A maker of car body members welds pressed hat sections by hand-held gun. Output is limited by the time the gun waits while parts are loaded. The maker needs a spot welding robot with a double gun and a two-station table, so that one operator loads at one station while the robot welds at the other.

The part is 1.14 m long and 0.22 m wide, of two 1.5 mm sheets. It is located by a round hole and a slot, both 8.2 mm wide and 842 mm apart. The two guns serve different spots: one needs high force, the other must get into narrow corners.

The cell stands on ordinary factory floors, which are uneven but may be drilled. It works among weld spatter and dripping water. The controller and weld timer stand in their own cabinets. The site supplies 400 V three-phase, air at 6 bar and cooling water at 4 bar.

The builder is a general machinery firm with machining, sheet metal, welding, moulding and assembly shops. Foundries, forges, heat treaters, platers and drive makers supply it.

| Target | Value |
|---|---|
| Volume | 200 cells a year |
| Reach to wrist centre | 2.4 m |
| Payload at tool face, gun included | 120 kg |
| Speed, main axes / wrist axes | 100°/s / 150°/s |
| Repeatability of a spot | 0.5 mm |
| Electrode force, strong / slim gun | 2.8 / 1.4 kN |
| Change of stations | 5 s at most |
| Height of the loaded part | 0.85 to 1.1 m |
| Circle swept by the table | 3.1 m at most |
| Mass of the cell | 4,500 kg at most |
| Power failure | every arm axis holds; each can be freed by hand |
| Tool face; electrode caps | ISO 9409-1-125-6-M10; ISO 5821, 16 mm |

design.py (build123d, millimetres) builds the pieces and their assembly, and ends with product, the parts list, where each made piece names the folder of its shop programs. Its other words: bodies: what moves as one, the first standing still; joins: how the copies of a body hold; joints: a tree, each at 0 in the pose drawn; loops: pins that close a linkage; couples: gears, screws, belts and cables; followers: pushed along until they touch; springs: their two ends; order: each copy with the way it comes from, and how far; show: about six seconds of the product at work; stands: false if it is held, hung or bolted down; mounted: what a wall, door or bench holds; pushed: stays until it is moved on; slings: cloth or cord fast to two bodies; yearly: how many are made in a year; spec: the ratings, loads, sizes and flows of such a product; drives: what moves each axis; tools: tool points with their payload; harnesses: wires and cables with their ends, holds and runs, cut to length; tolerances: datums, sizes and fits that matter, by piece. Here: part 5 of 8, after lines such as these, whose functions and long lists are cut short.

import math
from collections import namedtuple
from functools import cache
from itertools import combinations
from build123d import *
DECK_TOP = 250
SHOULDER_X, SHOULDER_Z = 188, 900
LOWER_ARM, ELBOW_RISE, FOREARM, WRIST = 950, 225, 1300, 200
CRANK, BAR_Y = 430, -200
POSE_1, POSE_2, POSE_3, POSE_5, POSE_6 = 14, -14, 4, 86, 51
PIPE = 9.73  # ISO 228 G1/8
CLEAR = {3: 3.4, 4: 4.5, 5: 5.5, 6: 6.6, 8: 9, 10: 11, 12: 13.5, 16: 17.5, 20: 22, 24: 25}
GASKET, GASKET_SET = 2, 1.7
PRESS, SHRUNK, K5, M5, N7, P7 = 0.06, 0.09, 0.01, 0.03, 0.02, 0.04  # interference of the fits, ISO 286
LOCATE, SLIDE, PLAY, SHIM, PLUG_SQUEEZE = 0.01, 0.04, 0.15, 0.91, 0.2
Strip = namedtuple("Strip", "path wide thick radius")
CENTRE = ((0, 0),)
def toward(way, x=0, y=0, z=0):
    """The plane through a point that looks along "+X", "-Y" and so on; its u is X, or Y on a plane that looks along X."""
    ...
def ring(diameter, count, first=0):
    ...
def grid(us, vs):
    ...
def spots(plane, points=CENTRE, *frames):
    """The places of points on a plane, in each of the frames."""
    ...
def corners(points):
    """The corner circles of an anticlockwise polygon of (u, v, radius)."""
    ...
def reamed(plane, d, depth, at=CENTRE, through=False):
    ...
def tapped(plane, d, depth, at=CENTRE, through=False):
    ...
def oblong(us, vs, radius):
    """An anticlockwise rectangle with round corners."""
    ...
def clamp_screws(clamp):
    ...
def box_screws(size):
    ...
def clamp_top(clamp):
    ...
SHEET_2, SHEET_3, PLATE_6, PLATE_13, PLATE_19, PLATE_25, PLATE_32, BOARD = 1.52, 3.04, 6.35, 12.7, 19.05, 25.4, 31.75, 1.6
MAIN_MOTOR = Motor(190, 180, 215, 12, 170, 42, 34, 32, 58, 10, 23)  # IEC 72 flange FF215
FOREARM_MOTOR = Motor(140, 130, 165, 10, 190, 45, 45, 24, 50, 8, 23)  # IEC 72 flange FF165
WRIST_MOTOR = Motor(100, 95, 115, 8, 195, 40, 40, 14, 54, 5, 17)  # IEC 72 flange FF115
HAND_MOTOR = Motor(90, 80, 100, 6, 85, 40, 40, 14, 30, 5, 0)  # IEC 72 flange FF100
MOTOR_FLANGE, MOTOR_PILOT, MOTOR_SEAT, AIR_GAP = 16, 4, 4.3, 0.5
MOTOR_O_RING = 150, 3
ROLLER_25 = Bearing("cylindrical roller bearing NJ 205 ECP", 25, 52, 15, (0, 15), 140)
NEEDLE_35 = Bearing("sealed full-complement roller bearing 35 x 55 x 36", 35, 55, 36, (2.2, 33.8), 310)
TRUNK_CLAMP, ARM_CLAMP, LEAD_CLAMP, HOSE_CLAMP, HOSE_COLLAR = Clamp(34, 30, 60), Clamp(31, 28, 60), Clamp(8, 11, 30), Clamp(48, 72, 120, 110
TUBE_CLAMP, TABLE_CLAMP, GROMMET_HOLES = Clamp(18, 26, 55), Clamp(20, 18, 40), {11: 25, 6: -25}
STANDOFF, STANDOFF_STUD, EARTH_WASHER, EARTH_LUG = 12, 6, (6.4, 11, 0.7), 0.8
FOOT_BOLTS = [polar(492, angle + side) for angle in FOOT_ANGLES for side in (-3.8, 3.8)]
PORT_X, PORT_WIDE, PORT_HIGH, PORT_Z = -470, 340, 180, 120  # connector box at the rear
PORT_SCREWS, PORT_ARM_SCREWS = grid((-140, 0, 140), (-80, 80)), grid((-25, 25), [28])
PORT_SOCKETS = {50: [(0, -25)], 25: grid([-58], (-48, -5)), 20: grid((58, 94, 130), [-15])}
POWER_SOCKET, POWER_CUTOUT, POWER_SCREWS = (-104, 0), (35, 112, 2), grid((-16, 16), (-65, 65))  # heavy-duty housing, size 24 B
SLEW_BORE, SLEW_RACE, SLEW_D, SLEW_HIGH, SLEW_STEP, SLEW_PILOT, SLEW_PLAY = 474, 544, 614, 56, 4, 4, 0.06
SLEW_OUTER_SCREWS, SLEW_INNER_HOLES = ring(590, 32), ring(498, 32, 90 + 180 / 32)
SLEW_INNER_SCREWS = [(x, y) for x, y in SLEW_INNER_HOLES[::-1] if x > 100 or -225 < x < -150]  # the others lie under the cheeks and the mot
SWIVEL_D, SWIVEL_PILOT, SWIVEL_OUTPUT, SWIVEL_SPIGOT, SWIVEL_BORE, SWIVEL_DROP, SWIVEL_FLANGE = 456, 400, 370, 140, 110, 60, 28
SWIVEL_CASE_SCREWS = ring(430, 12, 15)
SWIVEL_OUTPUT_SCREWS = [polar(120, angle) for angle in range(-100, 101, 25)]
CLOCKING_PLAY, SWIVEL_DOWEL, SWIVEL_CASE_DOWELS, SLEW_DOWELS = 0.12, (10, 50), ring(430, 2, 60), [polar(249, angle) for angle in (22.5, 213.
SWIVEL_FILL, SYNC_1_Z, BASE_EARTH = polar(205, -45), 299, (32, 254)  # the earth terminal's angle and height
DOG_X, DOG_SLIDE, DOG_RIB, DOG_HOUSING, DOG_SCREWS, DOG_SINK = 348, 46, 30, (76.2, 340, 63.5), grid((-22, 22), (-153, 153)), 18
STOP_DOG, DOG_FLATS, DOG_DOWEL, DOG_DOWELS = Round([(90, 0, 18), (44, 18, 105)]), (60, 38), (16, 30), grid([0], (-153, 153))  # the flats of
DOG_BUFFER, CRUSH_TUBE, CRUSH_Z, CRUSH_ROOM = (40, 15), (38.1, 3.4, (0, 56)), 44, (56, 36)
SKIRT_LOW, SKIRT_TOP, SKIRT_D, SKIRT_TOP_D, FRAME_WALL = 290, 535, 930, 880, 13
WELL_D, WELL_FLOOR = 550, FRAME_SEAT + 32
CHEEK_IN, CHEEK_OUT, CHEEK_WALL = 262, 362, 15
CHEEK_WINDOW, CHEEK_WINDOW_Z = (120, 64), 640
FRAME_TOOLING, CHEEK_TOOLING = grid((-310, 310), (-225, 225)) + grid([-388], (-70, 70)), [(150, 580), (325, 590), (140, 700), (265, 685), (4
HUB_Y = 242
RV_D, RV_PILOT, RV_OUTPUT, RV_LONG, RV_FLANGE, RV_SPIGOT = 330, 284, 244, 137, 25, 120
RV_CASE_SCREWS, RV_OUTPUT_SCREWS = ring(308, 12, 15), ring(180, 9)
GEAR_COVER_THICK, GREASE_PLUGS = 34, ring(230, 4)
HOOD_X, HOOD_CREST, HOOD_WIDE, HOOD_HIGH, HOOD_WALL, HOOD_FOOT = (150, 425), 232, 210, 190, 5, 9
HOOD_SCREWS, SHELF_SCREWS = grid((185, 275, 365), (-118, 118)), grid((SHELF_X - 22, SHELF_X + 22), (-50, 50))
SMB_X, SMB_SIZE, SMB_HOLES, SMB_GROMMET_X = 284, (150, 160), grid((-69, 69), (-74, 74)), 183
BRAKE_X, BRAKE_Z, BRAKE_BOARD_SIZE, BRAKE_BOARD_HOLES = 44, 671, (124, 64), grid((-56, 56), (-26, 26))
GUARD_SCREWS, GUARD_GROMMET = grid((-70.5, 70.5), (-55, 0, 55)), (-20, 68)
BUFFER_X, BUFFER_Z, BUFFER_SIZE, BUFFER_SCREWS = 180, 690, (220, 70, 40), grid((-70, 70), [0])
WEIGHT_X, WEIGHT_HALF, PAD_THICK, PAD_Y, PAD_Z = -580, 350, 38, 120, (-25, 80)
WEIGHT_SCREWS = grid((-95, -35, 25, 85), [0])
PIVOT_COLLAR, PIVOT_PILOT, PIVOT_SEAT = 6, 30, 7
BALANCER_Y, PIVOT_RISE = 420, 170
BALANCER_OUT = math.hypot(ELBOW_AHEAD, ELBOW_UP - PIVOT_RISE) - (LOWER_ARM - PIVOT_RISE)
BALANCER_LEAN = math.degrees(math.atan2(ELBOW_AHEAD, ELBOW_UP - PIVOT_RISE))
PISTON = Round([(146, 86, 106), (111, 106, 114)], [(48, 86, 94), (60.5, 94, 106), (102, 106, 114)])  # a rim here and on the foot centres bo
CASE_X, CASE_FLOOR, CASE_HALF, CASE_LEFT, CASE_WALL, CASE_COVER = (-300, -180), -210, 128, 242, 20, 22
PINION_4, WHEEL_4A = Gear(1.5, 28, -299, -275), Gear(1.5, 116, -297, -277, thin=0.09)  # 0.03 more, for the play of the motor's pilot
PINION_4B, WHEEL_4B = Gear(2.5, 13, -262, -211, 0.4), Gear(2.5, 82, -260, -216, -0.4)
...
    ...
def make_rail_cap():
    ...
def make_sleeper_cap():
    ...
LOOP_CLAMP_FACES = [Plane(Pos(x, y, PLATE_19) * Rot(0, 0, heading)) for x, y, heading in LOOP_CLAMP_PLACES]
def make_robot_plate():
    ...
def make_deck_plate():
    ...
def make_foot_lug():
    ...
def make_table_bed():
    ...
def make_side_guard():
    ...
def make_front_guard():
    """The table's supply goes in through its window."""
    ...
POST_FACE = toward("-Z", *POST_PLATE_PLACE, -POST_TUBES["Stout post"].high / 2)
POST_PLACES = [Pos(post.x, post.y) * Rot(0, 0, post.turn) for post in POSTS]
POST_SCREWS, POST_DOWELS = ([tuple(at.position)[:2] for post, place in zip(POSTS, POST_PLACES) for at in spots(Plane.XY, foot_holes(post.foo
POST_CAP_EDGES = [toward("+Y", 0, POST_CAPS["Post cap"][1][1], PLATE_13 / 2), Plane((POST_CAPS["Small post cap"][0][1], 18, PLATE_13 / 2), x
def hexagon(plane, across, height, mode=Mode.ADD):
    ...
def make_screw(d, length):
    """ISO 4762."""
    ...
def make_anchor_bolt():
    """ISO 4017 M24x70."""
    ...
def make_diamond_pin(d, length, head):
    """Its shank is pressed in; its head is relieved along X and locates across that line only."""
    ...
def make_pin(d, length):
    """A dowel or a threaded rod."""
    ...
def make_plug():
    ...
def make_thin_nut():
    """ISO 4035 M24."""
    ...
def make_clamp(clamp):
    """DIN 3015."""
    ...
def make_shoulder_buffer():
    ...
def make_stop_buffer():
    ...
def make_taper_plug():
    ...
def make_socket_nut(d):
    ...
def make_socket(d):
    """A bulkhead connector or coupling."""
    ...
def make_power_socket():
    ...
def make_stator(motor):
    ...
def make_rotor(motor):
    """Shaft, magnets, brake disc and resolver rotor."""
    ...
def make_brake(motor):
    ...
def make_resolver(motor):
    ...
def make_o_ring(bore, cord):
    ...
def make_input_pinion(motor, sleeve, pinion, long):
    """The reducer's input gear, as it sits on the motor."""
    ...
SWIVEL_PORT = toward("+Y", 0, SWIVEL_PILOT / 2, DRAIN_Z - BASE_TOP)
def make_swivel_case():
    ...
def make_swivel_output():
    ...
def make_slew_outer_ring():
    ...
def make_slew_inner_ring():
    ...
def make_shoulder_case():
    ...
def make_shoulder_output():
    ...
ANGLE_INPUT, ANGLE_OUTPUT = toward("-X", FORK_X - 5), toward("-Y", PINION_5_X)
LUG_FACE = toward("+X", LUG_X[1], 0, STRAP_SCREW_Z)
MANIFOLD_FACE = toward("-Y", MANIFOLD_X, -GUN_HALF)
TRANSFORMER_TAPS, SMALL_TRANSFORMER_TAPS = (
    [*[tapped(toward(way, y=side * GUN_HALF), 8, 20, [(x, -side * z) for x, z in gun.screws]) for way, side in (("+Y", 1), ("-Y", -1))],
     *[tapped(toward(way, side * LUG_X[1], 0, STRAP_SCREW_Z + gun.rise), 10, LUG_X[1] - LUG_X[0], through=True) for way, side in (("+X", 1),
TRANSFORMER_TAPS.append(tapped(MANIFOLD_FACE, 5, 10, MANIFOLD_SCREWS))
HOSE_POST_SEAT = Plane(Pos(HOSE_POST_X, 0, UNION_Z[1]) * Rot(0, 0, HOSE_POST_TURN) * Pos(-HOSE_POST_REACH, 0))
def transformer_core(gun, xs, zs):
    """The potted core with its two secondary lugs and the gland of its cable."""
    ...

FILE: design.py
def make_transformer():
    """The heads of its coils stand out through the gun's windows."""
    low, high = TRANSFORMER_Z
    with BuildPart() as part:
        for xs in TRANSFORMER_COILS:
            brick(xs, (-GUN_HALF - 26, GUN_HALF + 26), (low + 9, high - 2))
        fillet(part.edges(), 5)
        add(transformer_core(LARGE_GUN, TRANSFORMER_X, TRANSFORMER_Z))
        machine(TRANSFORMER_TAPS)
    return part.part


def make_small_transformer():
    with BuildPart() as part:
        add(transformer_core(SMALL_GUN, SMALL_TRANSFORMER_X, SMALL_TRANSFORMER_Z))
        machine(SMALL_TRANSFORMER_TAPS)
    return part.part


def make_water_manifold():
    """It lies on the transformer's ports, with a throttle for the core and for each arm."""
    wide, high = MANIFOLD_SIZE
    with BuildPart() as part:
        plate(oblong((-wide / 2, wide / 2), MANIFOLD_Z, 3), high)
        for place in MANIFOLD_VALVES:
            hexagon(toward("+Z", *place, high), 22, 8)
            add(revolved([(0, 8), (12, 8), (12, 13), (26, 13, 2), (26, 24, 5), (0, 24)], toward("+Z", *place, high)))
        stud(Plane.XY, CLEAR[5], high, MANIFOLD_SCREWS, Mode.SUBTRACT)
    return part.part


EQUALISER_X, EQUALISER_RODS = sum(GUN_TOPS) / 2, grid((-19, 19), [-7])
EQUALISER_BASE_CUTS = [tapped(Plane.XY.offset(EQUALISER_TOP), 10, 22, GUN_TOP_SCREWS), reamed(Plane.XY.offset(EQUALISER_TOP), 10, 12, GUN_TOP_DOWELS)]
CARRIAGE_TAPS = [tapped(toward(way, y=side * GUN_HALF), 8, 18, [(x, -side * z) for x, z in EQUALISER_SCREWS]) for way, side in (("+Y", 1), ("-Y", -1))]


def make_equaliser_base():
    """Two end blocks, and two rods with a piston each."""
    with BuildPart() as part:
        stud(toward("+X", GUN_TOPS[0]), 20, GUN_TOPS[1] - GUN_TOPS[0], EQUALISER_RODS)
        stud(toward("+X", EQUALISER_X - 10), 31.9, 20, EQUALISER_RODS)
        for x in GUN_TOPS:
            brick((x - GUN_BLOCK[0] / 2, x + GUN_BLOCK[0] / 2), (1 - GUN_HALF, GUN_HALF - 1), (-GUN_BLOCK[1], EQUALISER_TOP))
        machine(EQUALISER_BASE_CUTS)
    return part.part


def make_equaliser_carriage():
    room = GUN_BLOCK[0] / 2 + EQUALISER_FLOAT + 0.1
    with BuildPart() as part:
        brick((GUN_TOPS[0] + room, GUN_TOPS[1] - room), (-GUN_HALF, GUN_HALF), (-GUN_BLOCK[1], EQUALISER_TOP - 1))
        stud(toward("+X", GUN_TOPS[0]), 20 + SLIDE, GUN_TOPS[1] - GUN_TOPS[0], EQUALISER_RODS, Mode.SUBTRACT)
        stud(toward("+X", EQUALISER_X - 11 - EQUALISER_FLOAT), 32, 22 + 2 * EQUALISER_FLOAT, EQUALISER_RODS, Mode.SUBTRACT)
        machine(CARRIAGE_TAPS)
    return part.part


def make_shunt():
    with BuildPart() as part:
        left, right, top = LUG_X[1] + STRAP_THICK / 2, HOLDER_X - STRAP_THICK / 2, STRAP_SCREW_Z + 20
        fold(Strip([(left, top), (left, STRAP_LOW), (right, STRAP_LOW), (right, top)], STRAP_WIDE, STRAP_THICK, 26))
        stud(LUG_FACE, CLEAR[10], HOLDER_X, mode=Mode.SUBTRACT)
    return part.part


def make_cylinder_barrel(gun):
    """Along X from its rear eye: a tube for each chamber between square caps, on four tie rods."""
    room = 20 + gun.stroke + WEAR_STROKE
    long = gun.chambers[-1] + room + CYLINDER_CAP - CYLINDER_BACK
    with BuildPart() as part:
        stud(toward("+X", CYLINDER_BACK), CYLINDER_SQUARE - 3, long)
        stud(toward("+X", CYLINDER_BACK), 9, long, grid((-35, 35), (-35, 35)))
        for x in (CYLINDER_BACK, *(start + room for start in gun.chambers)):
            extrude(toward("+X", x) * pad(CYLINDER_SQUARE, CYLINDER_SQUARE, 8), CYLINDER_CAP)
        stud(Plane.XZ.offset(GUN_HALF - 0.2), 36, 0.4 - 2 * GUN_HALF)
        brick((0, 24), (-25, 25), (-17, 17))
        stud(Plane.XZ.offset(GUN_HALF), 20, -2 * GUN_HALF, mode=Mode.SUBTRACT)
        stud(toward("+X", gun.chambers[0]), 25.06, long, mode=Mode.SUBTRACT)
        for x in gun.chambers:
            stud(toward("+X", x), 80, room, mode=Mode.SUBTRACT)
    return part.part


def make_cylinder_rod(gun):
    eye, start = gun.lever_top[0] - gun.eye[0], gun.chambers[0] + gun.stroke
    with BuildPart() as part:
        stud(toward("+X", start), 25, eye - 35 - start)
        for x in gun.chambers:
            stud(toward("+X", x + gun.stroke), 79.9, 20)
        brick((eye - 44, eye + 16), (-20, 20), (-16, 16))
        brick((eye - 30, eye + 16), (-PLATE_19 / 2 - 0.3, PLATE_19 / 2 + 0.3), (-16, 16), Mode.SUBTRACT)
        stud(toward("+Y", eye, -20), 16 - P7, 40, mode=Mode.SUBTRACT)
    return part.part


def make_electrode(long):
    """A hollow shank with the 1:10 taper of ISO 1089 and an ISO 5821 cap, 16 across."""
    shank = ELECTRODE_SHANK + P7
    return revolved([(0, long - ELECTRODE_FACE), (9, long - ELECTRODE_FACE), (9, -15), (shank - 1.5, -15), (16, 10 * (16 - shank)), (16, long, 5), (0, long)])


def make_lance(arm, electrode):
    """It carries the water to just behind the electrode's face."""
    return bent_tube(GUN_ARMS[arm], LANCE_D, LANCE_BORE, WATER_ROOM[1] - LANCE_FITTING[1] + LANCE_FITTING[2], electrode - ELECTRODE_FACE - LANCE_GAP)


def make_water_fitting():
    with BuildPart() as part:
        add(revolved([(0, -6), (PIPE, -6), (PIPE, 0), (13.8, 0), (13.8, FITTING_HIGH - 2.5), (11, FITTING_HIGH - 2.5), (13, FITTING_HIGH), (0, FITTING_HIGH)]))
        hexagon(Plane.XY, 14, 5)
        stud(Plane.XY.offset(-6), 6, FITTING_HIGH + 6, mode=Mode.SUBTRACT)
    return part.part


def make_lance_fitting():
    """The lance is pushed home through its collet, whose teeth bite into it."""
    d, high, deep = LANCE_FITTING
    with BuildPart() as part:
        add(revolved([(0, -6), (PIPE, -6), (PIPE, 0), (d, 0), (d, high - 2), (d - 2, high - 2), (d - 1, high), (LANCE_D, high),
                      (LANCE_D - SHRUNK, high - 3), (LANCE_D - SHRUNK, high - 8), (LANCE_D, high - 8), (LANCE_D, high - deep), (0, high - deep)]))
        hexagon(Plane.XY.offset(-6), LANCE_BORE, high, Mode.SUBTRACT)
    return part.part


def make_lever_bush():
    bore, d, long, flange, wall = LEVER_BUSH
    return revolved([(bore, wall - long), (d + P7, wall - long), (d + P7, 0), (flange, 0), (flange, wall), (bore, wall)])


def make_insulating_sleeve():
    end = -HOLDER_SIDE - SHEET_3 + 0.5
    return revolved([(10.3, end), (SLEEVE_D, end), (SLEEVE_D, 0), (24, 0), (24, SLEEVE_COLLAR), (10.3, SLEEVE_COLLAR)])


# ---------------------------------------------------------------- Bought: floor frame and table
FOOT_LUG_Z = RAIL_TOP - RAIL.high - PLATE_25
INDEXER_Z = RAIL_TOP + PLATE_19
INDEXER_HIGH = BEAM_LOW - INDEXER_Z
DIAL_TAPS = [tapped(Plane.XY.offset(INDEXER_HIGH), 16, 26, DIAL_SCREWS)]


def make_levelling_foot():
    with BuildPart() as part:
        plate(oblong((-FOOT_PAD / 2, FOOT_PAD / 2), (-FOOT_PAD / 2, FOOT_PAD / 2), 6), 14)
        hexagon(Plane.XY.offset(14), 46, 20)
        stud(Plane.XY, 24, 120)
        stud(Plane.XY, CLEAR[16], 14, grid([75], (-75, 75)), Mode.SUBTRACT)  # for the building's floor anchors
    return part.part


def make_indexer_case():
    """A ribbed drum on four legs, open below, with its worm gear, servomotor, brake, stop blocks and station switches."""
    top, radius = INDEXER_HIGH - 36, INDEXER_D / 2
    with BuildPart() as leg:
        plate(oblong((radius - 60, radius + 92), (-55, 55), 20), INDEXER_FLANGE)
        extrude(Plane.XZ * belt(corners([(radius - 50, 10, 2), (radius + 36, 10, 2), (radius + 12, top - 10, 2), (radius - 90, top - 10, 2), (radius - 90, INDEXER_LEG, 2), (radius - 50, 80, 40)])), 30, both=True)
    with BuildPart() as rib:
        extrude(Plane.XZ * belt(corners([(radius - 6, INDEXER_LEG + 10, 2), (INDEXER_RIM / 2 - 3, top - 10, 2), (radius - 6, top - 10, 2)])), 8, both=True)
    with BuildPart() as part:
        add(revolved([(0, INDEXER_LEG), (INDEXER_D, INDEXER_LEG, 14), (INDEXER_D, top - 20, 8), (INDEXER_RIM, top - 20, 4), (INDEXER_RIM, top, 4), (0, top)]))
        with PolarLocations(0, 4):
            add([leg.part, *(Rot(0, 0, angle) * rib.part for angle in (30, 60))])
        add(revolved([(0, -170), (170, -170, 20), (170, 0), (200, 0), (200, 20), (160, 20), (160, 290, 15), (0, 290)], toward("+Y", -150, 260, 140)))
        for side in (1, -1):
            stop = Rot(0, 0, INDEX_LUG_ANGLE) * Pos(side * (INDEX_LUG[0] - 24), -INDEX_LUG[1] / 2 - 21, top)
            add([stop * block((48, 36, 32)), stop * Pos(-side * 12, 0, -18) * block((72, 36, 18))])
        add(revolved([(0, INDEXER_LEG - 80), (150, INDEXER_LEG - 80), (150, top - 100.05), (420.1, top - 100.05), (420.1, top - 39.95), (300.1, top - 39.95), (300.1, top), (0, top)]), mode=Mode.SUBTRACT)
        stud(Plane.XY, CLEAR[16], INDEXER_FLANGE, INDEXER_SCREWS, Mode.SUBTRACT)
    return part.part


def make_indexer_dial():
    top = INDEXER_HIGH - 36
    with BuildPart() as part:
        add(revolved([(110, top - 100, 20), (420, top - 100), (420, top - 40), (300, top - 40), (300, top + 2), (500, top + 2), (500, INDEXER_HIGH), (110, INDEXER_HIGH)]))
        add(Rot(0, 0, INDEX_LUG_ANGLE) * Pos(INDEX_LUG[0] - 35, 0, top + 2) * block((70, INDEX_LUG[1], 32)))
        machine(DIAL_TAPS)
    return part.part


def make_terminal_box(size):
    long, wide, high = size
    with BuildPart() as part:
        plate(oblong((-long / 2, long / 2), (-wide / 2, wide / 2), 6), high - 20)
        extrude(Plane.XY.offset(high - 20) * belt(corners(oblong((-long / 2 - 2, long / 2 + 2), (-wide / 2 - 2, wide / 2 + 2), 8))), 20, dir=(0, 0, 1))
        plate(oblong((-20, 20), (-wide / 2 - 26, wide / 2 + 26), 6), 4)
        stud(Plane.XY, CLEAR[6], 4, box_screws(size), Mode.SUBTRACT)
    return part.part


def make_table_box():
    """With the four screws of its lid."""
    long, wide, high = TABLE_BOX
    with BuildPart() as part:
        add(make_terminal_box(TABLE_BOX))
        stud(Plane.XY.offset(high), 10, 2.5, grid((14 - long / 2, long / 2 - 14), (14 - wide / 2, wide / 2 - 14)))
    return part.part


def make_floor_box():
    """With the latch of its lid and the screws of its gland plate."""
    long, wide, high = TERMINAL_BOX
    with BuildPart() as part:
        add(make_terminal_box(TERMINAL_BOX))
        extrude(toward("+X", -long / 2) * belt(corners([(0, high - 85, 4), (28, high - 22, 4), (-28, high - 22, 4)])), 6, dir=(-1, 0, 0))
        stud(toward("-Y", y=-wide / 2), 8, 2.5, grid((-130, -35), (15, 75)))
    return part.part


def make_eye_bolt():
    """DIN 580 M12."""
    with BuildPart() as part:
        add(revolved([(0, -18), (12, -18), (12, 0), (30, 0), (30, 6), (20, 10), (0, 10)]))
        with Locations(toward("+Y", z=26)):
            Torus(21, 6)
    return part.part


def make_locating_pin():
    return revolved([(0, 0), (8 + N7, 0), (8 + N7, 16, 3), (4, 24), (0, 24)])


def make_toggle_clamp():
    """The head that holds the toggle links; the work lies toward -X."""
    side = toward("-Y", y=CLAMP_HALF + 4)
    with BuildPart() as part:
        extrude(Plane.XZ * belt(corners(CLAMP_HEAD)), CLAMP_HALF, both=True)
        fillet(part.faces().filter_by(Axis.Y).edges(), 5)
        plate(oblong((28, 85), (-42, 42), 6), 13)
        extrude(toward("+Z", CLAMP_CYLINDER_X, 0, CLAMP_CYLINDER_Z[1]) * pad(64, 64, 6), 10)
        stud(side, 36, 2 * CLAMP_HALF + 8, [CLAMP_PIVOT, CLAMP_LEVER[0]])
        stud(side.offset(1), 13, 2 * CLAMP_HALF + 6, [(112, 30), (122, 88), (162, 86), (196, 48)])
        brick((150, 205), (-9, 9), (98, 114))
        extrude(Plane.XZ * belt([(*CLAMP_PIVOT, 14), (*CLAMP_LEVER[0], 15), (188, 56, 12), (*TOGGLE_CRANK, 9)]), TOGGLE_HALF + 0.1, both=True, mode=Mode.SUBTRACT)
        stud(side, 20.05, 2 * CLAMP_HALF + 8, [CLAMP_PIVOT, CLAMP_LEVER[0]], Mode.SUBTRACT)
        stud(Plane.XY, CLEAR[8], 13, [at[::-1] for at in POST_TOP_SCREWS], Mode.SUBTRACT)
    return part.part


def make_clamp_cylinder():
    low, top = CLAMP_CYLINDER_Z
    foot = toward("+Z", CLAMP_CYLINDER_X, 0, low)
    with BuildPart() as part:
        stud(foot, 50, top - low)
        stud(foot, 7, top - low, grid((-24, 24), (-24, 24)))
        for z in (0, top - low - 28):
            extrude(foot.offset(z) * pad(62, 62, 6), 28)
    return part.part


def toggle_crank(shaft, pin):
    """A crank inside the clamp's head, with the pin for the link."""
    with BuildPart() as part:
        extrude(Plane.XZ * belt([(*shaft, 13), (*pin, 7)]), TOGGLE_HALF, dir=(0, -1, 0))
        stud(Plane.XZ, TOGGLE_PIN, -TOGGLE_HALF, [pin])
    return part.part


def make_clamp_link():
    with BuildPart() as part:
        extrude(Plane.XZ.offset(-0.1) * belt([(*TOGGLE_CRANK, 6.5), (*TOGGLE_KNEE, 6.5)]), TOGGLE_HALF - 0.1, dir=(0, 1, 0))
        stud(Plane.XZ, TOGGLE_PIN + 0.05, -TOGGLE_HALF, [TOGGLE_CRANK, TOGGLE_KNEE], Mode.SUBTRACT)
    return part.part


def make_clamp_lever():
    """It leans in behind the head, stands back over the table, and swings down as the clamp opens."""
    side, root = toward("-Y", y=CLAMP_HALF + 17), CLAMP_LEVER[0]
    points = [Vector(x, y, z) for (x, z), y in zip(CLAMP_LEVER, (side.origin.Y, 8, 0))]
    with BuildPart() as part:
        with BuildLine():
            FilletPolyline(*points, radius=60)
        with BuildSketch(Plane(points[0], z_dir=points[1] - points[0])):
            Circle(11)
        sweep()
        fillet(part.faces().sort_by(Axis.Z)[-1].edges(), 6)
        stud(side.offset(12.9), 36, -27, [root])
        stud(side, 20, 2 * CLAMP_HALF + 22, [root])
        stud(toward("-Y", y=-CLAMP_HALF - 4.1), 28, 4, [root])
        add(toggle_crank(root, TOGGLE_KNEE))
    return part.part


def make_clamp_arm():
    """Shut, with the two pads of its cross bar on the crown of the work."""
    (x, z), reach, half = CLAMP_PIVOT, POSTS[CLAMP_POSTS[0]].y - WORK_Y, CLAMP_HALF + 4.1
    pads = grid([-reach], (-42, 42))
    with BuildPart() as part:
        extrude(Plane.XZ * belt([(x, z, 20), (x - 85, z + 4, 16)]), half + 10, both=True)
        brick((x - 66, x + 22), (-half, half), (z - 22, z + 22), Mode.SUBTRACT)
        stud(toward("-Y", y=half + 13), 20, 2 * half + 26, [CLAMP_PIVOT])
        add(toggle_crank(CLAMP_PIVOT, TOGGLE_CRANK))
        brick((-reach - 30, x - 80), (-15, 15), (z - 10, z + 18))
        brick((-reach - 16, 16 - reach), (-58, 58), (z - 18, z + 2))
        stud(Plane.XY.offset(z + 18), 13, 8, grid((-reach - 12, 12 - reach, -55, -30), [0]))
        stud(Plane.XY.offset(WORK_HIGH), 26, 10, pads)
        stud(Plane.XY.offset(WORK_HIGH), 12, z + 20 - WORK_HIGH, pads)
        for place in pads:
            hexagon(toward("+Z", *place, z + 2), 19, 10)
    return part.part


# ---------------------------------------------------------------- Places
def meshed(gear, turn, other, direction):
    """The turn of a gear that lies in that direction from a turned gear and meshes with it."""
    return direction + 180 + (180 + (direction - turn) * gear.teeth) / other.teeth


def on(frame, plane, turn=0):
    return frame * plane.location * Rot(0, 0, turn)


FLIP = Rot(180, 0, 0)
BASE_AT = Pos(0, 0, DECK_TOP) * Rot(0, 0, -90)
FRAME_AT = BASE_AT * Rot(0, 0, POSE_1)
SHOULDER_AT = FRAME_AT * Pos(SHOULDER_X, 0, SHOULDER_Z)
LOWER_AT, CRANK_AT = SHOULDER_AT * Rot(0, POSE_2, 0), SHOULDER_AT * Rot(0, POSE_3, 0)
UPPER_AT = LOWER_AT * Pos(0, 0, LOWER_ARM) * Rot(0, POSE_3 - POSE_2, 0)
BAR_AT = on(CRANK_AT, toward("-Y", -CRANK, BAR_Y), 90 + POSE_3 - POSE_2)
AXIS_4_AT, WRIST_AT = on(UPPER_AT, toward("+X", z=ELBOW_RISE)), UPPER_AT * Pos(FOREARM, 0, ELBOW_RISE)
TILT_AT = WRIST_AT * Rot(0, POSE_5, 0)
FORK_AT, DRUM_AT = WRIST_AT * FLIP, TILT_AT * FLIP  # the gears lie on the arm's left, the lead's loop on its right
HAND_AT, GEARS_AT = on(TILT_AT, toward("+X")), on(FORK_AT, toward("-Y"))
AXIS_6_AT = HAND_AT * Rot(0, 0, POSE_6)
FLANGE_AT = AXIS_6_AT * Pos(0, 0, WRIST)
UNION_AT, GUN_AT = HAND_AT * Pos(0, 0, WRIST) * FLIP, FLANGE_AT * Pos(0, 0, UNION_HIGH) * FLIP
TABLE_AT = Pos(0, TABLE_Y, 0)

PORT_AT, PORT_ARM_AT = on(BASE_AT, PORT_FACE), BASE_AT * Pos(PORT_X, 0, PORT_Z)
POWER_SOCKET_AT = PORT_AT * Pos(*POWER_SOCKET, SHEET_3)
SHELF_AT, BRAKE_AT = on(FRAME_AT, SHELF_FACE), on(FRAME_AT, BRAKE_FACE)
HOOD_AT, GUARD_AT, DOG_AT = on(SHELF_AT, SHELF_TOP.offset(GASKET_SET)), on(FRAME_AT, GUARD_FACE.offset(GASKET_SET)), on(BASE_AT, DOG_FACE)
SHELF_GROMMET_AT, GUARD_GROMMET_AT = on(SHELF_AT, SMB_GROMMET_FACE), BRAKE_AT * Pos(*GUARD_GROMMET)
BUFFERS_AT = [on(LOWER_AT, BUFFER_FACE), on(FRAME_AT, STOP_3_FACE)]
SMB_AT, CASE_COVER_AT, RAIL_AT = on(SHELF_AT, SMB_FACE), on(UPPER_AT, CASE_FACE), on(UPPER_AT, RAIL_FACE)
GEAR_COVERS_AT = [on(FRAME_AT, CHEEK_FACES[0], 180), on(FRAME_AT, CHEEK_FACES[1])]
RV_OUTPUTS_AT = [on(LOWER_AT, LEG_FACE), on(CRANK_AT, CRANK_FACE)]
MAIN_MOTORS_AT = [on(FRAME_AT, MOTOR_1_FACE), *(on(at, COVER_FACE, 180) for at in GEAR_COVERS_AT)]
PIVOTS_AT = [*spots(COVER_FACE, [(0, PIVOT_RISE)], *GEAR_COVERS_AT), on(CRANK_AT, CRANK_PIN_FACE), on(UPPER_AT, TAIL_FACE)]
ELBOWS_AT = [on(LOWER_AT, toward(way, z=LOWER_ARM)) for way in ("+Y", "-Y")]
EYES_AT = [*(at * Pos(0, 0, PIVOT_COLLAR) for at in PIVOTS_AT), *(at * Pos(0, 0, BALANCER_Y - NEEDLE_35.wide / 2) for at in ELBOWS_AT)]
CANS_AT = [LOWER_AT * Pos(0, side * BALANCER_Y, LOWER_ARM) * Rot(0, BALANCER_LEAN - POSE_2, 0) * FLIP for side in (1, -1)]
RODS_AT = [at * Pos(0, 0, BALANCER_OUT) for at in CANS_AT]
SPRINGS_AT = [at * Pos(0, 0, PISTON.outside[0][2]) for at in RODS_AT]
LAYSHAFT_TURN, IDLER_TURN = meshed(WHEEL_4B, 0, PINION_4B, 0), meshed(WHEEL_5, POSE_5, IDLER_5, IDLER_ANGLE)
LAYSHAFT_AT = AXIS_4_AT * Pos(LAYSHAFT_Y, 0) * Rot(0, 0, LAYSHAFT_TURN)
PINION_4_AT = AXIS_4_AT * Pos(MOTOR_4_Y, -MOTOR_4_DROP) * Rot(0, 0, meshed(WHEEL_4A, LAYSHAFT_TURN, PINION_4, -MOTOR_4_ANGLE))
LAYSHAFT_BEARINGS_AT = [LAYSHAFT_AT * Pos(0, 0, x) for x in (PINION_4B.end, CASE_X[0] - ROLLER_25.wide)]
CUPS_AT = [AXIS_4_AT * Pos(LAYSHAFT_Y, CUP_THROW, x) * Rot(0, 0, -90) * turn for x, turn in ((PINION_4B.end, FLIP), (CASE_X[0], Location()))]
IDLER_SLEEVE_AT = GEARS_AT * Pos(IDLER_X, IDLER_Y)
IDLER_AT, IDLER_PIN_AT = IDLER_SLEEVE_AT * Rot(0, 0, IDLER_TURN), IDLER_SLEEVE_AT * Pos(0, -SLEEVE_THROW)
PINION_5_AT = GEARS_AT * Pos(PINION_5_X, 0) * Rot(0, 0, meshed(IDLER_5, IDLER_TURN, PINION_5, PINION_5_ANGLE))
MOTOR_4_AT, MOTOR_5_AT = on(CASE_COVER_AT, MOTOR_4_FACE), on(WRIST_AT, ANGLE_INPUT)
ROTOR_4_AT, HATCH_AT = PINION_4_AT * Pos(0, 0, CASE_X[0] - CASE_COVER) * FLIP, on(AXIS_4_AT, HATCH_FACE)
PLUG_TABS_AT = [AXIS_4_AT * Rot(0, 0, side * PLUG_TAB_ANGLE) * Pos(PLUG_TAB_R, 0, PLUG_TAB_X) for side in (-1, 1)]
TRUNNION_AT = on(DRUM_AT, toward("+Y"))
LEAD_CLIP_AT = on(TRUNNION_AT, CLIP_FACE)
HAND_MOTOR_AT = on(HAND_AT, HAND_MOTOR_FACE)
FRONT_BEARING_AT = on(UPPER_AT, NOSE_FACE.offset(-56))
HUB_BEARINGS_AT = [on(UPPER_AT, CASE_FLOOR_FACE.offset(-28)), *(on(FORK_AT, face.offset(FORK_SEAT - FORK_OUT)) for face in (CABLE_SIDE, GEAR_SIDE))]
FOREARM_FLANGES_AT = [AXIS_4_AT * Pos(0, 0, FOREARM_X[0]), on(WRIST_AT, FORK_FACE)]
DOMES_AT = [on(FORK_AT, CABLE_SIDE), on(FORK_AT, GEAR_SIDE)]
TRUNK_CLAMPS_AT = [on(PORT_ARM_AT, PORT_ARM_FACE), on(SHELF_AT, MAST_FACE)]
ARM_CLAMPS_AT = [*(on(LOWER_AT, face) for face in ARM_CLAMP_FACES), on(UPPER_AT, KEEL_FACE)]

LEAD_CLAMP_AT, HOSE_CLAMP_AT, HOSE_POST_AT = on(FORK_AT, LEAD_CLAMP_FACE), on(RAIL_AT, HOSE_CLAMP_FACE), on(UNION_AT, HOSE_POST_SEAT)
BOOM_AT = on(RAIL_AT, clamp_top(HOSE_CLAMP).offset(PLATE_6))
COLLARS_AT = [on(BOOM_AT, toward("-Z", COLLAR_X)), on(HOSE_POST_AT, HOSE_POST_FACE)]
JUNCTION_AT, VALVE_BOX_AT = RAIL_AT * Pos(JUNCTION_X, 0), GUN_AT * Pos(VALVE_BOX_X, NEAR_GUN[1], -PLATE_19)
PLUGS_AT = [*spots(COVER_FACE.offset(-2), GREASE_PLUGS, *GEAR_COVERS_AT), *spots(CASE_COVER_FACE, OIL_PLUGS, CASE_COVER_AT),
            *(on(at, face) for at, faces in zip(DOMES_AT, (ROUND_DOME_PLUG_FACES, (*DOME_PLUG_FACES, DOME_FILL_FACE))) for face in faces)]
CRUSH_TUBES_AT, DRAIN_FITTINGS_AT = [on(DOG_AT, face) for face in CRUSH_FACES], [on(on(BASE_AT, BASE_FACE), SWIVEL_PORT), on(BASE_AT, DRAIN_INSIDE)]
TAPER_PLUGS_AT = [on(BASE_AT, DRAIN_FACE.offset(2)), *spots(WELL_FACE.offset(2), [SWIVEL_FILL], FRAME_AT), *(on(HAND_AT, face) for face in HAND_PLUG_FACES)]
CORE_PLUGS_AT = [*(at for way, side, x in (("+X", 1, 101), ("-X", -1, -109)) for at in spots(toward(way, x), [(y, side * z) for y, z in YOKE_TOOLING], UPPER_AT)),
                 *spots(toward("+X", -146), NECK_TOOLING, WRIST_AT), *spots(DRUM_SIDES[1].offset(-8), DRUM_TOOLING, DRUM_AT)]
HOLE_PLUGS_AT = {"Frame-1": [*(spots(face.offset(-6), places, FRAME_AT) for face, places in CHEEK_TOOLING_FACES), spots(toward("+Z", z=SKIRT_TOP - 5), FRAME_TOOLING, FRAME_AT)],
                 "Upper arm-1": [spots(face.offset(-6), EAR_TOOLING, UPPER_AT) for face in EAR_FACES]}
GUNS_AT = [GUN_AT * at for at in GUN_PLACES]
JAWS_AT = [at * Pos(0, 0, gun.rise) * Rot(0, 0, turn) for gun, at in zip(GUNS, GUNS_AT) for turn in (180, 0)]
JAW_BODIES, CAPS_AT = ("carriage 1", "lever 1", "carriage 2", "lever 2"), [at * Pos(*CAP_PLACE) for at in JAWS_AT]
SIDE_BODIES = ("carriage 1", "carriage 1", "carriage 2", "carriage 2")
ARMS_AT = [at * Pos(ARM_X, 0, HOLDER_Z[0] + HOLDER_BORE) * Rot(0, 0, 180) for at in JAWS_AT]
TIPS_AT = [at * arm_stations(runs)[-1] for at, runs in zip(ARMS_AT, GUN_ARMS.values())]
CYLINDERS_AT = [at * Pos(gun.eye[0], 0, gun.eye[1]) for gun, at in zip(GUNS, GUNS_AT)]
LEVER_HUBS_AT, CLEVISES_AT = zip(*(spots(toward("-Y"), [gun.pivot, gun.lever_top], at) for gun, at in zip(GUNS, GUNS_AT)))
GUN_SIDES_AT = [[on(at, toward("-Y", y=y)) for y in (GUN_HALF + PLATE_13, -GUN_HALF)] for at in GUNS_AT]
TIE_BARS_AT = [on(GUNS_AT[0], toward(way, TIE_BAR_PLACE[0], side * (GUN_HALF + PLATE_13), TIE_BAR_PLACE[1]), -90) for way, side in (("+Y", 1), ("-Y", -1))]
MANIFOLD_AT, HOLDER_GUARD_AT = on(GUNS_AT[0], MANIFOLD_FACE), on(GUNS_AT[1], toward("+Y", z=HOLDER_GUARD_Z))
RAILS_AT = [Pos(x, y, RAIL_TOP - RAIL.high / 2) * Rot(0, 0, 90) for x, y in grid((-TRACK, TRACK), RAIL_STARTS)]
SLEEPERS_AT = [Pos(-SLEEPER.long / 2, y, RAIL_TOP + SLEEPER.high / 2) for y in SLEEPER_Y]
RAIL_CAPS_AT, SLEEPER_CAPS_AT = ([on(at, face) for at in places for face in (toward("-X"), toward("+X", tube.long))] for places, tube in ((RAILS_AT, RAIL), (SLEEPERS_AT, SLEEPER)))
BEAM_SIDES_AT = [on(TABLE_AT * Rot(0, 0, turn), toward("+X", -BEAM_WIDE / 2)) for turn in (0, 180)]
FEET_AT = [Pos(side * FOOT_X, y) * Rot(0, 0, 90 - 90 * side) for side in (-1, 1) for y in FOOT_Y]
STATIONS_AT = [TABLE_AT * Rot(0, 0, turn) * Pos(0, WEDGE_Y, BEAM_TOP) for turn in (0, 180)]
FIXTURES_AT = [at * Pos(0, 0, WEDGE_TIP) * Rot(FIXTURE_TILT, 0, 0) * Pos(0, 0, FIXTURE_BAR[1] + PLATE_19) for at in STATIONS_AT]
POSTS_AT = [at * place for at in FIXTURES_AT for place in POST_PLACES]
POST_UPRIGHT, POST_CAP_SEAT, FAR_POSTS_AT = Pos(0, 0, PLATE_13) * Rot(0, 0, 90) * Rot(0, -90, 0), Pos(0, 0, POST_TOP - PLATE_13), POSTS_AT[len(POSTS):]
POST_PLATE_AT = on(FAR_POSTS_AT[STOUT_POST] * POST_UPRIGHT, POST_FACE)
TOGGLES_AT = [at * POST_PLACES[k] * Pos(0, 0, POST_TOP) * Rot(0, 0, 90) for at in FIXTURES_AT for k in CLAMP_POSTS]
SHIELD_EDGES_AT = [on(FAR_POSTS_AT[k] * POST_CAP_SEAT, edge) for k, edge in zip((END_POST, LAST_POST), POST_CAP_EDGES)]
SHIELDS_AT = [at * Pos(SHIELD_X, 0, SHEET_3) * Rot(0, 180, 0) for at in SHIELD_EDGES_AT]
GUSSETS_AT = [on(at * POST_PLACES[END_POST] * Rot(0, 0, turn), toward("+X", POST_TUBES["Post"].wide / 2)) for at in FIXTURES_AT for turn in (0, 180)]
TABLE_BOXES_AT, FLOOR_BOX_AT = spots(Plane.XY.offset(BEAM_TOP), TABLE_BOXES, TABLE_AT), Pos(*FLOOR_BOX, RAIL_TOP)
TUBE_CLAMP_AT, TABLE_CLAMP_AT = on(GUN_AT, TUBE_CLAMP_FACE.offset(PLATE_19)), on(TABLE_AT, TABLE_CLAMP_FACE)
LOOP_CLAMPS_AT = [on(TABLE_AT, face.offset(RAIL_TOP)) for face in LOOP_CLAMP_FACES]
INDEX_GUARDS_AT = [on(TABLE_AT * Pos(*INDEX_GUARD_CORNER, INDEXER_Z) * Rot(0, 0, heading), toward("-Y")) for heading in (90, -45)]
GROMMETS_AT = [on(FRAME_AT, toward(way, SHOULDER_X, side * (CHEEK_OUT - 3), CHEEK_WINDOW_Z), 90 + 90 * side) for way, side in (("+Y", 1), ("-Y", -1))]
JAW_WASHERS_AT = [[*spots(HOLDER_FACE.offset(SLEEVE_COLLAR), HOLDER_SCREWS, at), *(on(at, face.offset(STRAP_THICK)) for face in (HOLDER_BACK, LUG_FACE))] for at in JAWS_AT]
EARTHS_AT = [*(on(BASE_AT, face) for face in EARTH_FACES), Pos(*FLOOR_EARTH, RAIL_TOP)]
# The pilots centre the reducer and the ring; the diamond pins, relieved toward the axis, only keep them from turning.
SWIVEL_DOWELS_AT = [frame * Pos(u, v, z) * Rot(0, 0, math.degrees(math.atan2(v, u))) * Rot(flip, 0, 0) for frame, z, flip, places in (
    (BASE_AT, BASE_FACE.origin.Z + SWIVEL_FLANGE - SWIVEL_DOWEL[1], 0, SWIVEL_CASE_DOWELS), (FRAME_AT, WELL_FLOOR, 180, SLEW_DOWELS)) for u, v in places]


def on_posts(name, seat=Location()):
    """The places of a piece on all the posts that have it."""
    return [at * seat for post, at in zip(2 * POSTS, POSTS_AT) if name in post]


def on_gun_sides(points, proud=0):
    """Places on the outer face of each of the four side plates."""
    return [spots(toward(way, y=side * (GUN_HALF + PLATE_13 + proud)), [(x, -side * z) for x, z in points(gun)], at) for gun, at in zip(GUNS, GUNS_AT) for way, side in (("+Y", 1), ("-Y", -1))]


# ISO 4762 screws, class 12.9, set with thread locker: diameter, length, and for each batch that goes in together its body and places.
level = Plane.XY.offset
SCREWS = {
    "Connector plate screw": (6, 12, [("base", spots(level(SHEET_3), PORT_SCREWS, PORT_AT)), ("base", spots(level(SHEET_3), PORT_ARM_SCREWS, PORT_AT))]),
    "Small screw": (4, 8, [("base", spots(level(4), POWER_SCREWS, POWER_SOCKET_AT)), ("tilt", [LEAD_CLIP_AT * Pos(0, 0, CLIP_BAND)])]),
    "Swivel case screw": (12, 50, [("base", spots(BASE_FACE.offset(SWIVEL_FLANGE), SWIVEL_CASE_SCREWS, BASE_AT))]),
    "Slew ring screw": (12, 55, [("base", spots(BASE_FACE.offset(SLEW_HIGH - SLEW_STEP - 13), SLEW_OUTER_SCREWS, BASE_AT)), ("frame", spots(WELL_FACE, SLEW_INNER_SCREWS, FRAME_AT))]),
    "Stop housing screw": (12, 70, [("base", spots(DOG_TOP.offset(-DOG_SINK), DOG_SCREWS, DOG_AT))]),
    "Stop buffer screw": (8, 100, [("base", [on(DOG_AT, face)]) for face in DOG_ENDS]),
    "Bonding screw": (8, 12, [("base", [on(BASE_AT, BONDING_FACE.offset(1.1))])]),
    "Swivel output screw": (16, 60, [("frame", spots(WELL_FACE, SWIVEL_OUTPUT_SCREWS, FRAME_AT))]),
    "Shoulder output screw": (16, 140, [(body, spots(level(RV_LONG - 22), RV_OUTPUT_SCREWS, at)) for body, at in zip(("lower arm", "crank"), RV_OUTPUTS_AT)]),
    "Gear cover screw": (12, 70, [("frame", spots(COVER_FACE.offset(-13), RV_CASE_SCREWS, at)) for at in GEAR_COVERS_AT]),
    "Main motor screw": (12, 30, [("frame", spots(level(MOTOR_FLANGE), ring(MAIN_MOTOR.circle, 4, 45), at)) for at in MAIN_MOTORS_AT]),
    "Shelf screw": (8, 16, [("frame", spots(SHELF_TOP, SHELF_SCREWS, SHELF_AT))]),
    "Hood screw": (6, 20, [("frame", spots(level(HOOD_FOOT), HOOD_SCREWS, HOOD_AT))]),
    "Guard screw": (5, 50, [("frame", spots(GUARD_TOP, GUARD_SCREWS, GUARD_AT))]),
    "Board screw": (3, 6, [("frame", spots(level(STANDOFF + BOARD), SMB_HOLES, SMB_AT)), ("frame", spots(level(STANDOFF + BOARD), BRAKE_BOARD_HOLES, BRAKE_AT))]),
    "Trunk clamp screw": (6, TRUNK_CLAMP.screw, [(body, spots(clamp_top(TRUNK_CLAMP), clamp_screws(TRUNK_CLAMP), at)) for body, at in zip(("base", "frame"), TRUNK_CLAMPS_AT)]),
    "Arm clamp screw": (6, ARM_CLAMP.screw, [(body, spots(clamp_top(ARM_CLAMP), clamp_screws(ARM_CLAMP), at)) for body, at in zip(("lower arm", "lower arm", "upper arm"), ARM_CLAMPS_AT)]),
    "Tube clamp screw": (6, TUBE_CLAMP.screw, [("gun", spots(clamp_top(TUBE_CLAMP), clamp_screws(TUBE_CLAMP), TUBE_CLAMP_AT))]),
    "Table clamp screw": (6, TABLE_CLAMP.screw, [("table", spots(clamp_top(TABLE_CLAMP), clamp_screws(TABLE_CLAMP), TABLE_CLAMP_AT))]),
    "Loop clamp screw": (6, LOOP_CLAMP.screw, [("base", spots(clamp_top(LOOP_CLAMP), clamp_screws(LOOP_CLAMP), *LOOP_CLAMPS_AT))]),
    "Buffer screw": (10, 25, [(body, spots(level(10), BUFFER_SCREWS, at)) for body, at in zip(("lower arm", "frame"), BUFFERS_AT)]),
    "Counterweight screw": (20, 70, [("crank", spots(WEIGHT_FACE.offset(PAD_THICK), WEIGHT_SCREWS, CRANK_AT))]),
    "Pivot screw": (12, 25, [(body, [at * Pos(0, 0, NEEDLE_35.wide + 6)]) for body, at in zip(("frame", "frame", "crank", "upper arm", "lower arm", "lower arm"), EYES_AT)]),
    "Elbow screw": (12, 40, [("lower arm", spots(ELBOW_FLANGE_FACE, ELBOW_SCREWS, at)) for at in ELBOWS_AT]),
    "Case cover screw": (8, 35, [("upper arm", spots(CASE_COVER_FACE, CASE_SCREWS, CASE_COVER_AT))]),
    "Forearm motor screw": (10, 35, [("upper arm", spots(level(MOTOR_FLANGE), ring(FOREARM_MOTOR.circle, 4, 45), MOTOR_4_AT))]),
    "Wrist motor screw": (8, 30, [("forearm", spots(level(MOTOR_FLANGE), ring(WRIST_MOTOR.circle, 4, 45), MOTOR_5_AT))]),
    "Hatch screw": (5, 30, [("forearm", spots(level(HATCH_SIZE[2] - 6), HATCH_SCREWS, HATCH_AT))]),
    "Main wheel screw": (10, 65, [("forearm", spots(MAIN_WHEEL_HOLES[0].plane, HUB_SCREWS, AXIS_4_AT))]),
    "Forearm screw": (12, 45, [("forearm", spots(level(FOREARM_X[0] + 5), SHAFT_SCREWS, AXIS_4_AT)), *(("forearm", spots(level(24), FOREARM_SCREWS, at)) for at in FOREARM_FLANGES_AT)]),
    "Rail screw": (8, 16, [("upper arm", spots(level(PLATE_6), RAIL_SCREWS, RAIL_AT)), ("upper arm", spots(level(PLATE_6), JUNCTION_SCREWS, JUNCTION_AT))]),
    "Hose clamp screw": (6, HOSE_CLAMP.screw, [("upper arm", spots(clamp_top(HOSE_CLAMP).offset(PLATE_13), clamp_screws(HOSE_CLAMP), HOSE_CLAMP_AT))]),
    "Collar screw": (6, HOSE_COLLAR.screw, [(body, spots(toward("-Z", z=-thick), COLLAR_SCREWS, at)) for body, thick, at in zip(("upper arm", "tilt"), (PLATE_13, PLATE_6), COLLARS_AT)]),
    "Plate screw": (8, 20, [("tilt", spots(level(PLATE_6), HOSE_POST_SCREWS, HOSE_POST_AT)), ("table", spots(level(BEAM_TOP), BEAM_SCREWS, TABLE_AT))]),
    "Sheet screw": (6, 12, [("base", spots(level(RAIL_TOP + SLEEPER.high + PLATE_6), DECK_SCREWS)), ("table", spots(level(SHEET_3), SHIELD_SCREWS, *SHIELD_EDGES_AT)),
                            ("table", spots(level(PLATE_6), POST_PLATE_SCREWS, POST_PLATE_AT)), ("carriage 2", spots(HOLDER_GUARD_FACE, HOLDER_GUARD_SCREWS, HOLDER_GUARD_AT))]),
    "Angle gear screw": (8, 20, [("forearm", spots(ANGLE_INPUT.offset(-9), ANGLE_SCREWS, WRIST_AT))]),
    "Retainer screw": (5, 10, [("forearm", spots(GEAR_SIDE.offset(RETAINER_WASHER[2]), RETAINERS, FORK_AT))]),
    "Idler screw": (12, 60, [("forearm", [on(IDLER_PIN_AT, IDLER_HEAD.offset(-IDLER_PIN_SINK.depth))])]),  # its threadlocker also seals the hole, whose end opens into the fork's throat
    "Tilt wheel screw": (10, 80, [("tilt", spots(TILT_WHEEL_HOLES[0].plane, HUB_SCREWS, on(DRUM_AT, toward("-Y"))))]),
    "Trunnion screw": (10, 70, [("tilt", spots(TRUNNION_HOLES[0].plane, HUB_SCREWS, TRUNNION_AT))]),
    "Wrist cover screw": (6, 30, [("forearm", spots(level(DOME_SEAT), DOME_SCREWS, DOMES_AT[1])), ("forearm", spots(clamp_top(LEAD_CLAMP), clamp_screws(LEAD_CLAMP), LEAD_CLAMP_AT))]),
    "Dome screw": (5, 25, [("forearm", spots(ROUND_DOME_CUTS[1].plane, ROUND_DOME_SCREWS, DOMES_AT[0]))]),
    "Hand motor screw": (6, 25, [("tilt", spots(level(MOTOR_FLANGE), ring(HAND_MOTOR.circle, 4, 45), HAND_MOTOR_AT))]),
    "Hand case screw": (6, 70, [("tilt", spots(level(HAND_X[2]), [at for at in HAND_CASE_SCREWS if at not in UNION_STOP_SCREWS], HAND_AT))]),
    "Union stop screw": (6, 80, [("tilt", spots(level(HAND_X[2] + UNION_STOP_THICK), UNION_STOP_SCREWS, HAND_AT))]),
    "Tool flange screw": (10, 25, [("gun", spots(level(-11), HAND_OUTPUT_SCREWS, FLANGE_AT))]),
    "Gun plate screw": (10, 100, [("gun", spots(level(UNION_HIGH + PLATE_19), TOOL_SCREWS, FLANGE_AT))]),
    "Equaliser screw": (10, 25, [("gun", spots(level(EQUALISER_TOP + PLATE_19 - GUN_TOP_SINKS.depth), GUN_TOP_SCREWS, at)) for at in GUNS_AT]),
    "Gun fitting screw": (8, 25, [("gun", spots(level(PLATE_19 - VALVE_BOX_SINKS.depth), VALVE_BOX_SCREWS, VALVE_BOX_AT)), *(("carriage 1", spots(level(TIE_BAR[2]), TIE_BAR_SCREWS, at)) for at in TIE_BARS_AT)]),
    "Manifold screw": (5, 40, [("carriage 1", spots(level(MANIFOLD_SIZE[1]), MANIFOLD_SCREWS, MANIFOLD_AT))]),
    "Gun side screw": (8, 30, list(zip(SIDE_BODIES, on_gun_sides(side_screws)))),
    "Gun pin screw": (8, 12, list(zip(SIDE_BODIES, on_gun_sides(side_pins, PIN_WASHER[2])))),
    "Holder screw": (10, 80, [(body, spots(level(HOLDER_WASHER[2]), CENTRE, *places[:4])) for body, places in zip(JAW_BODIES, JAW_WASHERS_AT)]),
    "Cap screw": (8, 50, [(body, spots(CAP_FACE, CAP_SCREWS, at)) for body, at in zip(JAW_BODIES, CAPS_AT)]),
    "Shunt screw": (10, 25, [(body, spots(level(HOLDER_WASHER[2]), CENTRE, places[k])) for k, bodies in ((4, JAW_BODIES), (5, SIDE_BODIES)) for body, places in zip(bodies, JAW_WASHERS_AT)]),
    "Indexer screw": (16, 40, [("base", spots(level(INDEXER_Z + INDEXER_FLANGE), INDEXER_SCREWS, TABLE_AT)), ("table", spots(level(BEAM_LOW + PLATE_19), DIAL_SCREWS, TABLE_AT))]),
    "Fixture screw": (12, 40, [("table", spots(Plane.XY, FIXTURE_SCREWS, at)) for at in FIXTURES_AT]),
    "Post screw": (12, 30, [("table", spots(level(PLATE_13), POST_SCREWS, at)) for at in FIXTURES_AT]),
    "Toggle clamp screw": (8, 25, [("table", spots(level(13), [(v, u) for u, v in POST_TOP_SCREWS], at)) for at in TOGGLES_AT]),
    "Earth screw": (6, 10, [("base", [at * Pos(0, 0, EARTH_WASHER[2] + EARTH_LUG)]) for at in EARTHS_AT]),
    "Terminal box screw": (6, 10, [("table", spots(level(4), box_screws(TABLE_BOX), *TABLE_BOXES_AT)), ("base", spots(level(4), box_screws(TERMINAL_BOX), FLOOR_BOX_AT))]),
}


def screws(name):
    d, length, batches = SCREWS[name]
    return [at * make_screw(d, length) for _, places in batches for at in places]


def each(places, piece):
    return [at * piece for at in places]


if __name__ == "__main__":
    assembly = Compound(children=[
        *each(RAILS_AT, make_floor_rail()),  # Floor rail

        *each(RAIL_CAPS_AT, make_rail_cap()),  # Rail cap
        *each([Pos(x, RAIL_STARTS[1], RAIL_TOP - RAIL.high / 2) * Rot(0, 0, -90) for x in (-LINK_TRACK, LINK_TRACK)], make_link_tube()),  # Link tube
        *each([Pos(-CROSS_TUBE.long / 2, y, RAIL_TOP - RAIL.high / 2) for y in CROSS_Y], make_cross_tube()),  # Cross tube
        *each(SLEEPERS_AT, make_sleeper()),  # Sleeper
        *each(SLEEPER_CAPS_AT, make_sleeper_cap()),  # Sleeper cap
        Pos(0, 0, RAIL_TOP + SLEEPER.high) * make_robot_plate(),  # Robot plate-1
        Pos(0, 0, RAIL_TOP + SLEEPER.high) * make_deck_plate(),  # Deck plate-1
        TABLE_AT * Pos(0, 0, RAIL_TOP) * make_table_bed(),  # Table bed-1
        INDEX_GUARDS_AT[0] * make_side_guard(),  # Side guard-1
        INDEX_GUARDS_AT[1] * make_front_guard(),  # Front guard-1
        *each(LOOP_CLAMPS_AT, make_clamp(LOOP_CLAMP)),  # Loop clamp
        *each(spots(level(FOOT_LUG_Z), CENTRE, *FEET_AT), make_foot_lug()),  # Foot lug
        *each(FEET_AT, make_levelling_foot()),  # Levelling foot
        *each(spots(level(FOOT_LUG_Z + PLATE_25), CENTRE, *FEET_AT), make_thin_nut()),  # Foot nut
        BASE_AT * make_base(),  # Base-1
        *each(spots(FOOT_FACE, FOOT_BOLTS, BASE_AT), make_anchor_bolt()),  # Anchor bolt
        PORT_AT * make_connector_plate(),  # Connector plate-1
        PORT_ARM_AT * make_base_bracket(),  # Base bracket-1
        DOG_AT * make_stop_dog(),  # Stop dog-1
        DOG_AT * make_stop_housing(),  # Stop housing-1
        *each(spots(level(-DOG_DOWEL[1] / 2), DOG_DOWELS, DOG_AT), make_pin(*DOG_DOWEL)),  # Stop dowel
        *each(CRUSH_TUBES_AT, make_crush_tube()),  # Crush tube
        *each(spots(level(CRUSH_TUBE[2][1]), CENTRE, *CRUSH_TUBES_AT), make_stop_buffer()),  # Stop buffer
        *each(DRAIN_FITTINGS_AT, make_water_fitting()),  # Drain fitting
        POWER_SOCKET_AT * make_power_socket(),  # Power socket-1
        *each(spots(level(SHEET_3), PORT_SOCKETS[50], PORT_AT), make_socket(50)),  # Weld socket
        *each(spots(level(SHEET_3), PORT_SOCKETS[25], PORT_AT), make_socket(25)),  # Signal socket
        *each(spots(level(SHEET_3), PORT_SOCKETS[20], PORT_AT), make_socket(20)),  # Hose coupling
        *each(spots(Plane.XY, PORT_SOCKETS[50], PORT_AT), make_socket_nut(50)),  # Weld socket nut
        *each(spots(Plane.XY, PORT_SOCKETS[25], PORT_AT), make_socket_nut(25)),  # Signal socket nut
        *each(spots(Plane.XY, PORT_SOCKETS[20], PORT_AT), make_socket_nut(20)),  # Hose coupling nut
        on(BASE_AT, BASE_FACE) * make_slew_outer_ring(),  # Slew outer ring-1
        on(FRAME_AT, BASE_FACE) * make_slew_inner_ring(),  # Slew inner ring-1
        on(BASE_AT, BASE_FACE) * make_swivel_case(),  # Swivel reducer case-1
        on(FRAME_AT, BASE_FACE) * make_swivel_output(),  # Swivel reducer output-1
        MAIN_MOTORS_AT[0] * make_input_pinion(MAIN_MOTOR, 50, 30, 87),  # Swivel reducer input-1
        *each(SWIVEL_DOWELS_AT, make_diamond_pin(*SWIVEL_DOWEL, SWIVEL_FLANGE)),  # Swivel dowel
        FRAME_AT * make_frame(),  # Frame-1
        *each(MAIN_MOTORS_AT, make_stator(MAIN_MOTOR)),  # Main motor stator
        *each(MAIN_MOTORS_AT, make_rotor(MAIN_MOTOR)),  # Main motor rotor
        *each(MAIN_MOTORS_AT, make_brake(MAIN_MOTOR)),  # Main motor brake
        *each(MAIN_MOTORS_AT, make_resolver(MAIN_MOTOR)),  # Main motor resolver
        *each(spots(level(0.9 - MOTOR_PILOT), CENTRE, *MAIN_MOTORS_AT), make_o_ring(*MOTOR_O_RING)),  # Motor O-ring
        *each(spots(level(HUB_Y - CHEEK_OUT), CENTRE, *GEAR_COVERS_AT), make_shoulder_case()),  # Shoulder reducer case
        *each(RV_OUTPUTS_AT, make_shoulder_output()),  # Shoulder reducer output
        *each(MAIN_MOTORS_AT[1:], make_input_pinion(MAIN_MOTOR, 50, 30, 87)),  # Shoulder reducer input
        *each(GEAR_COVERS_AT, make_gear_cover()),  # Gear cover
        *each(PLUGS_AT, make_plug()),  # Oil plug
        *each([on(FRAME_AT, face) for face in STOP_2_FACES], make_shoulder_buffer()),  # Shoulder buffer
        *each(TAPER_PLUGS_AT, make_taper_plug()),  # Taper plug
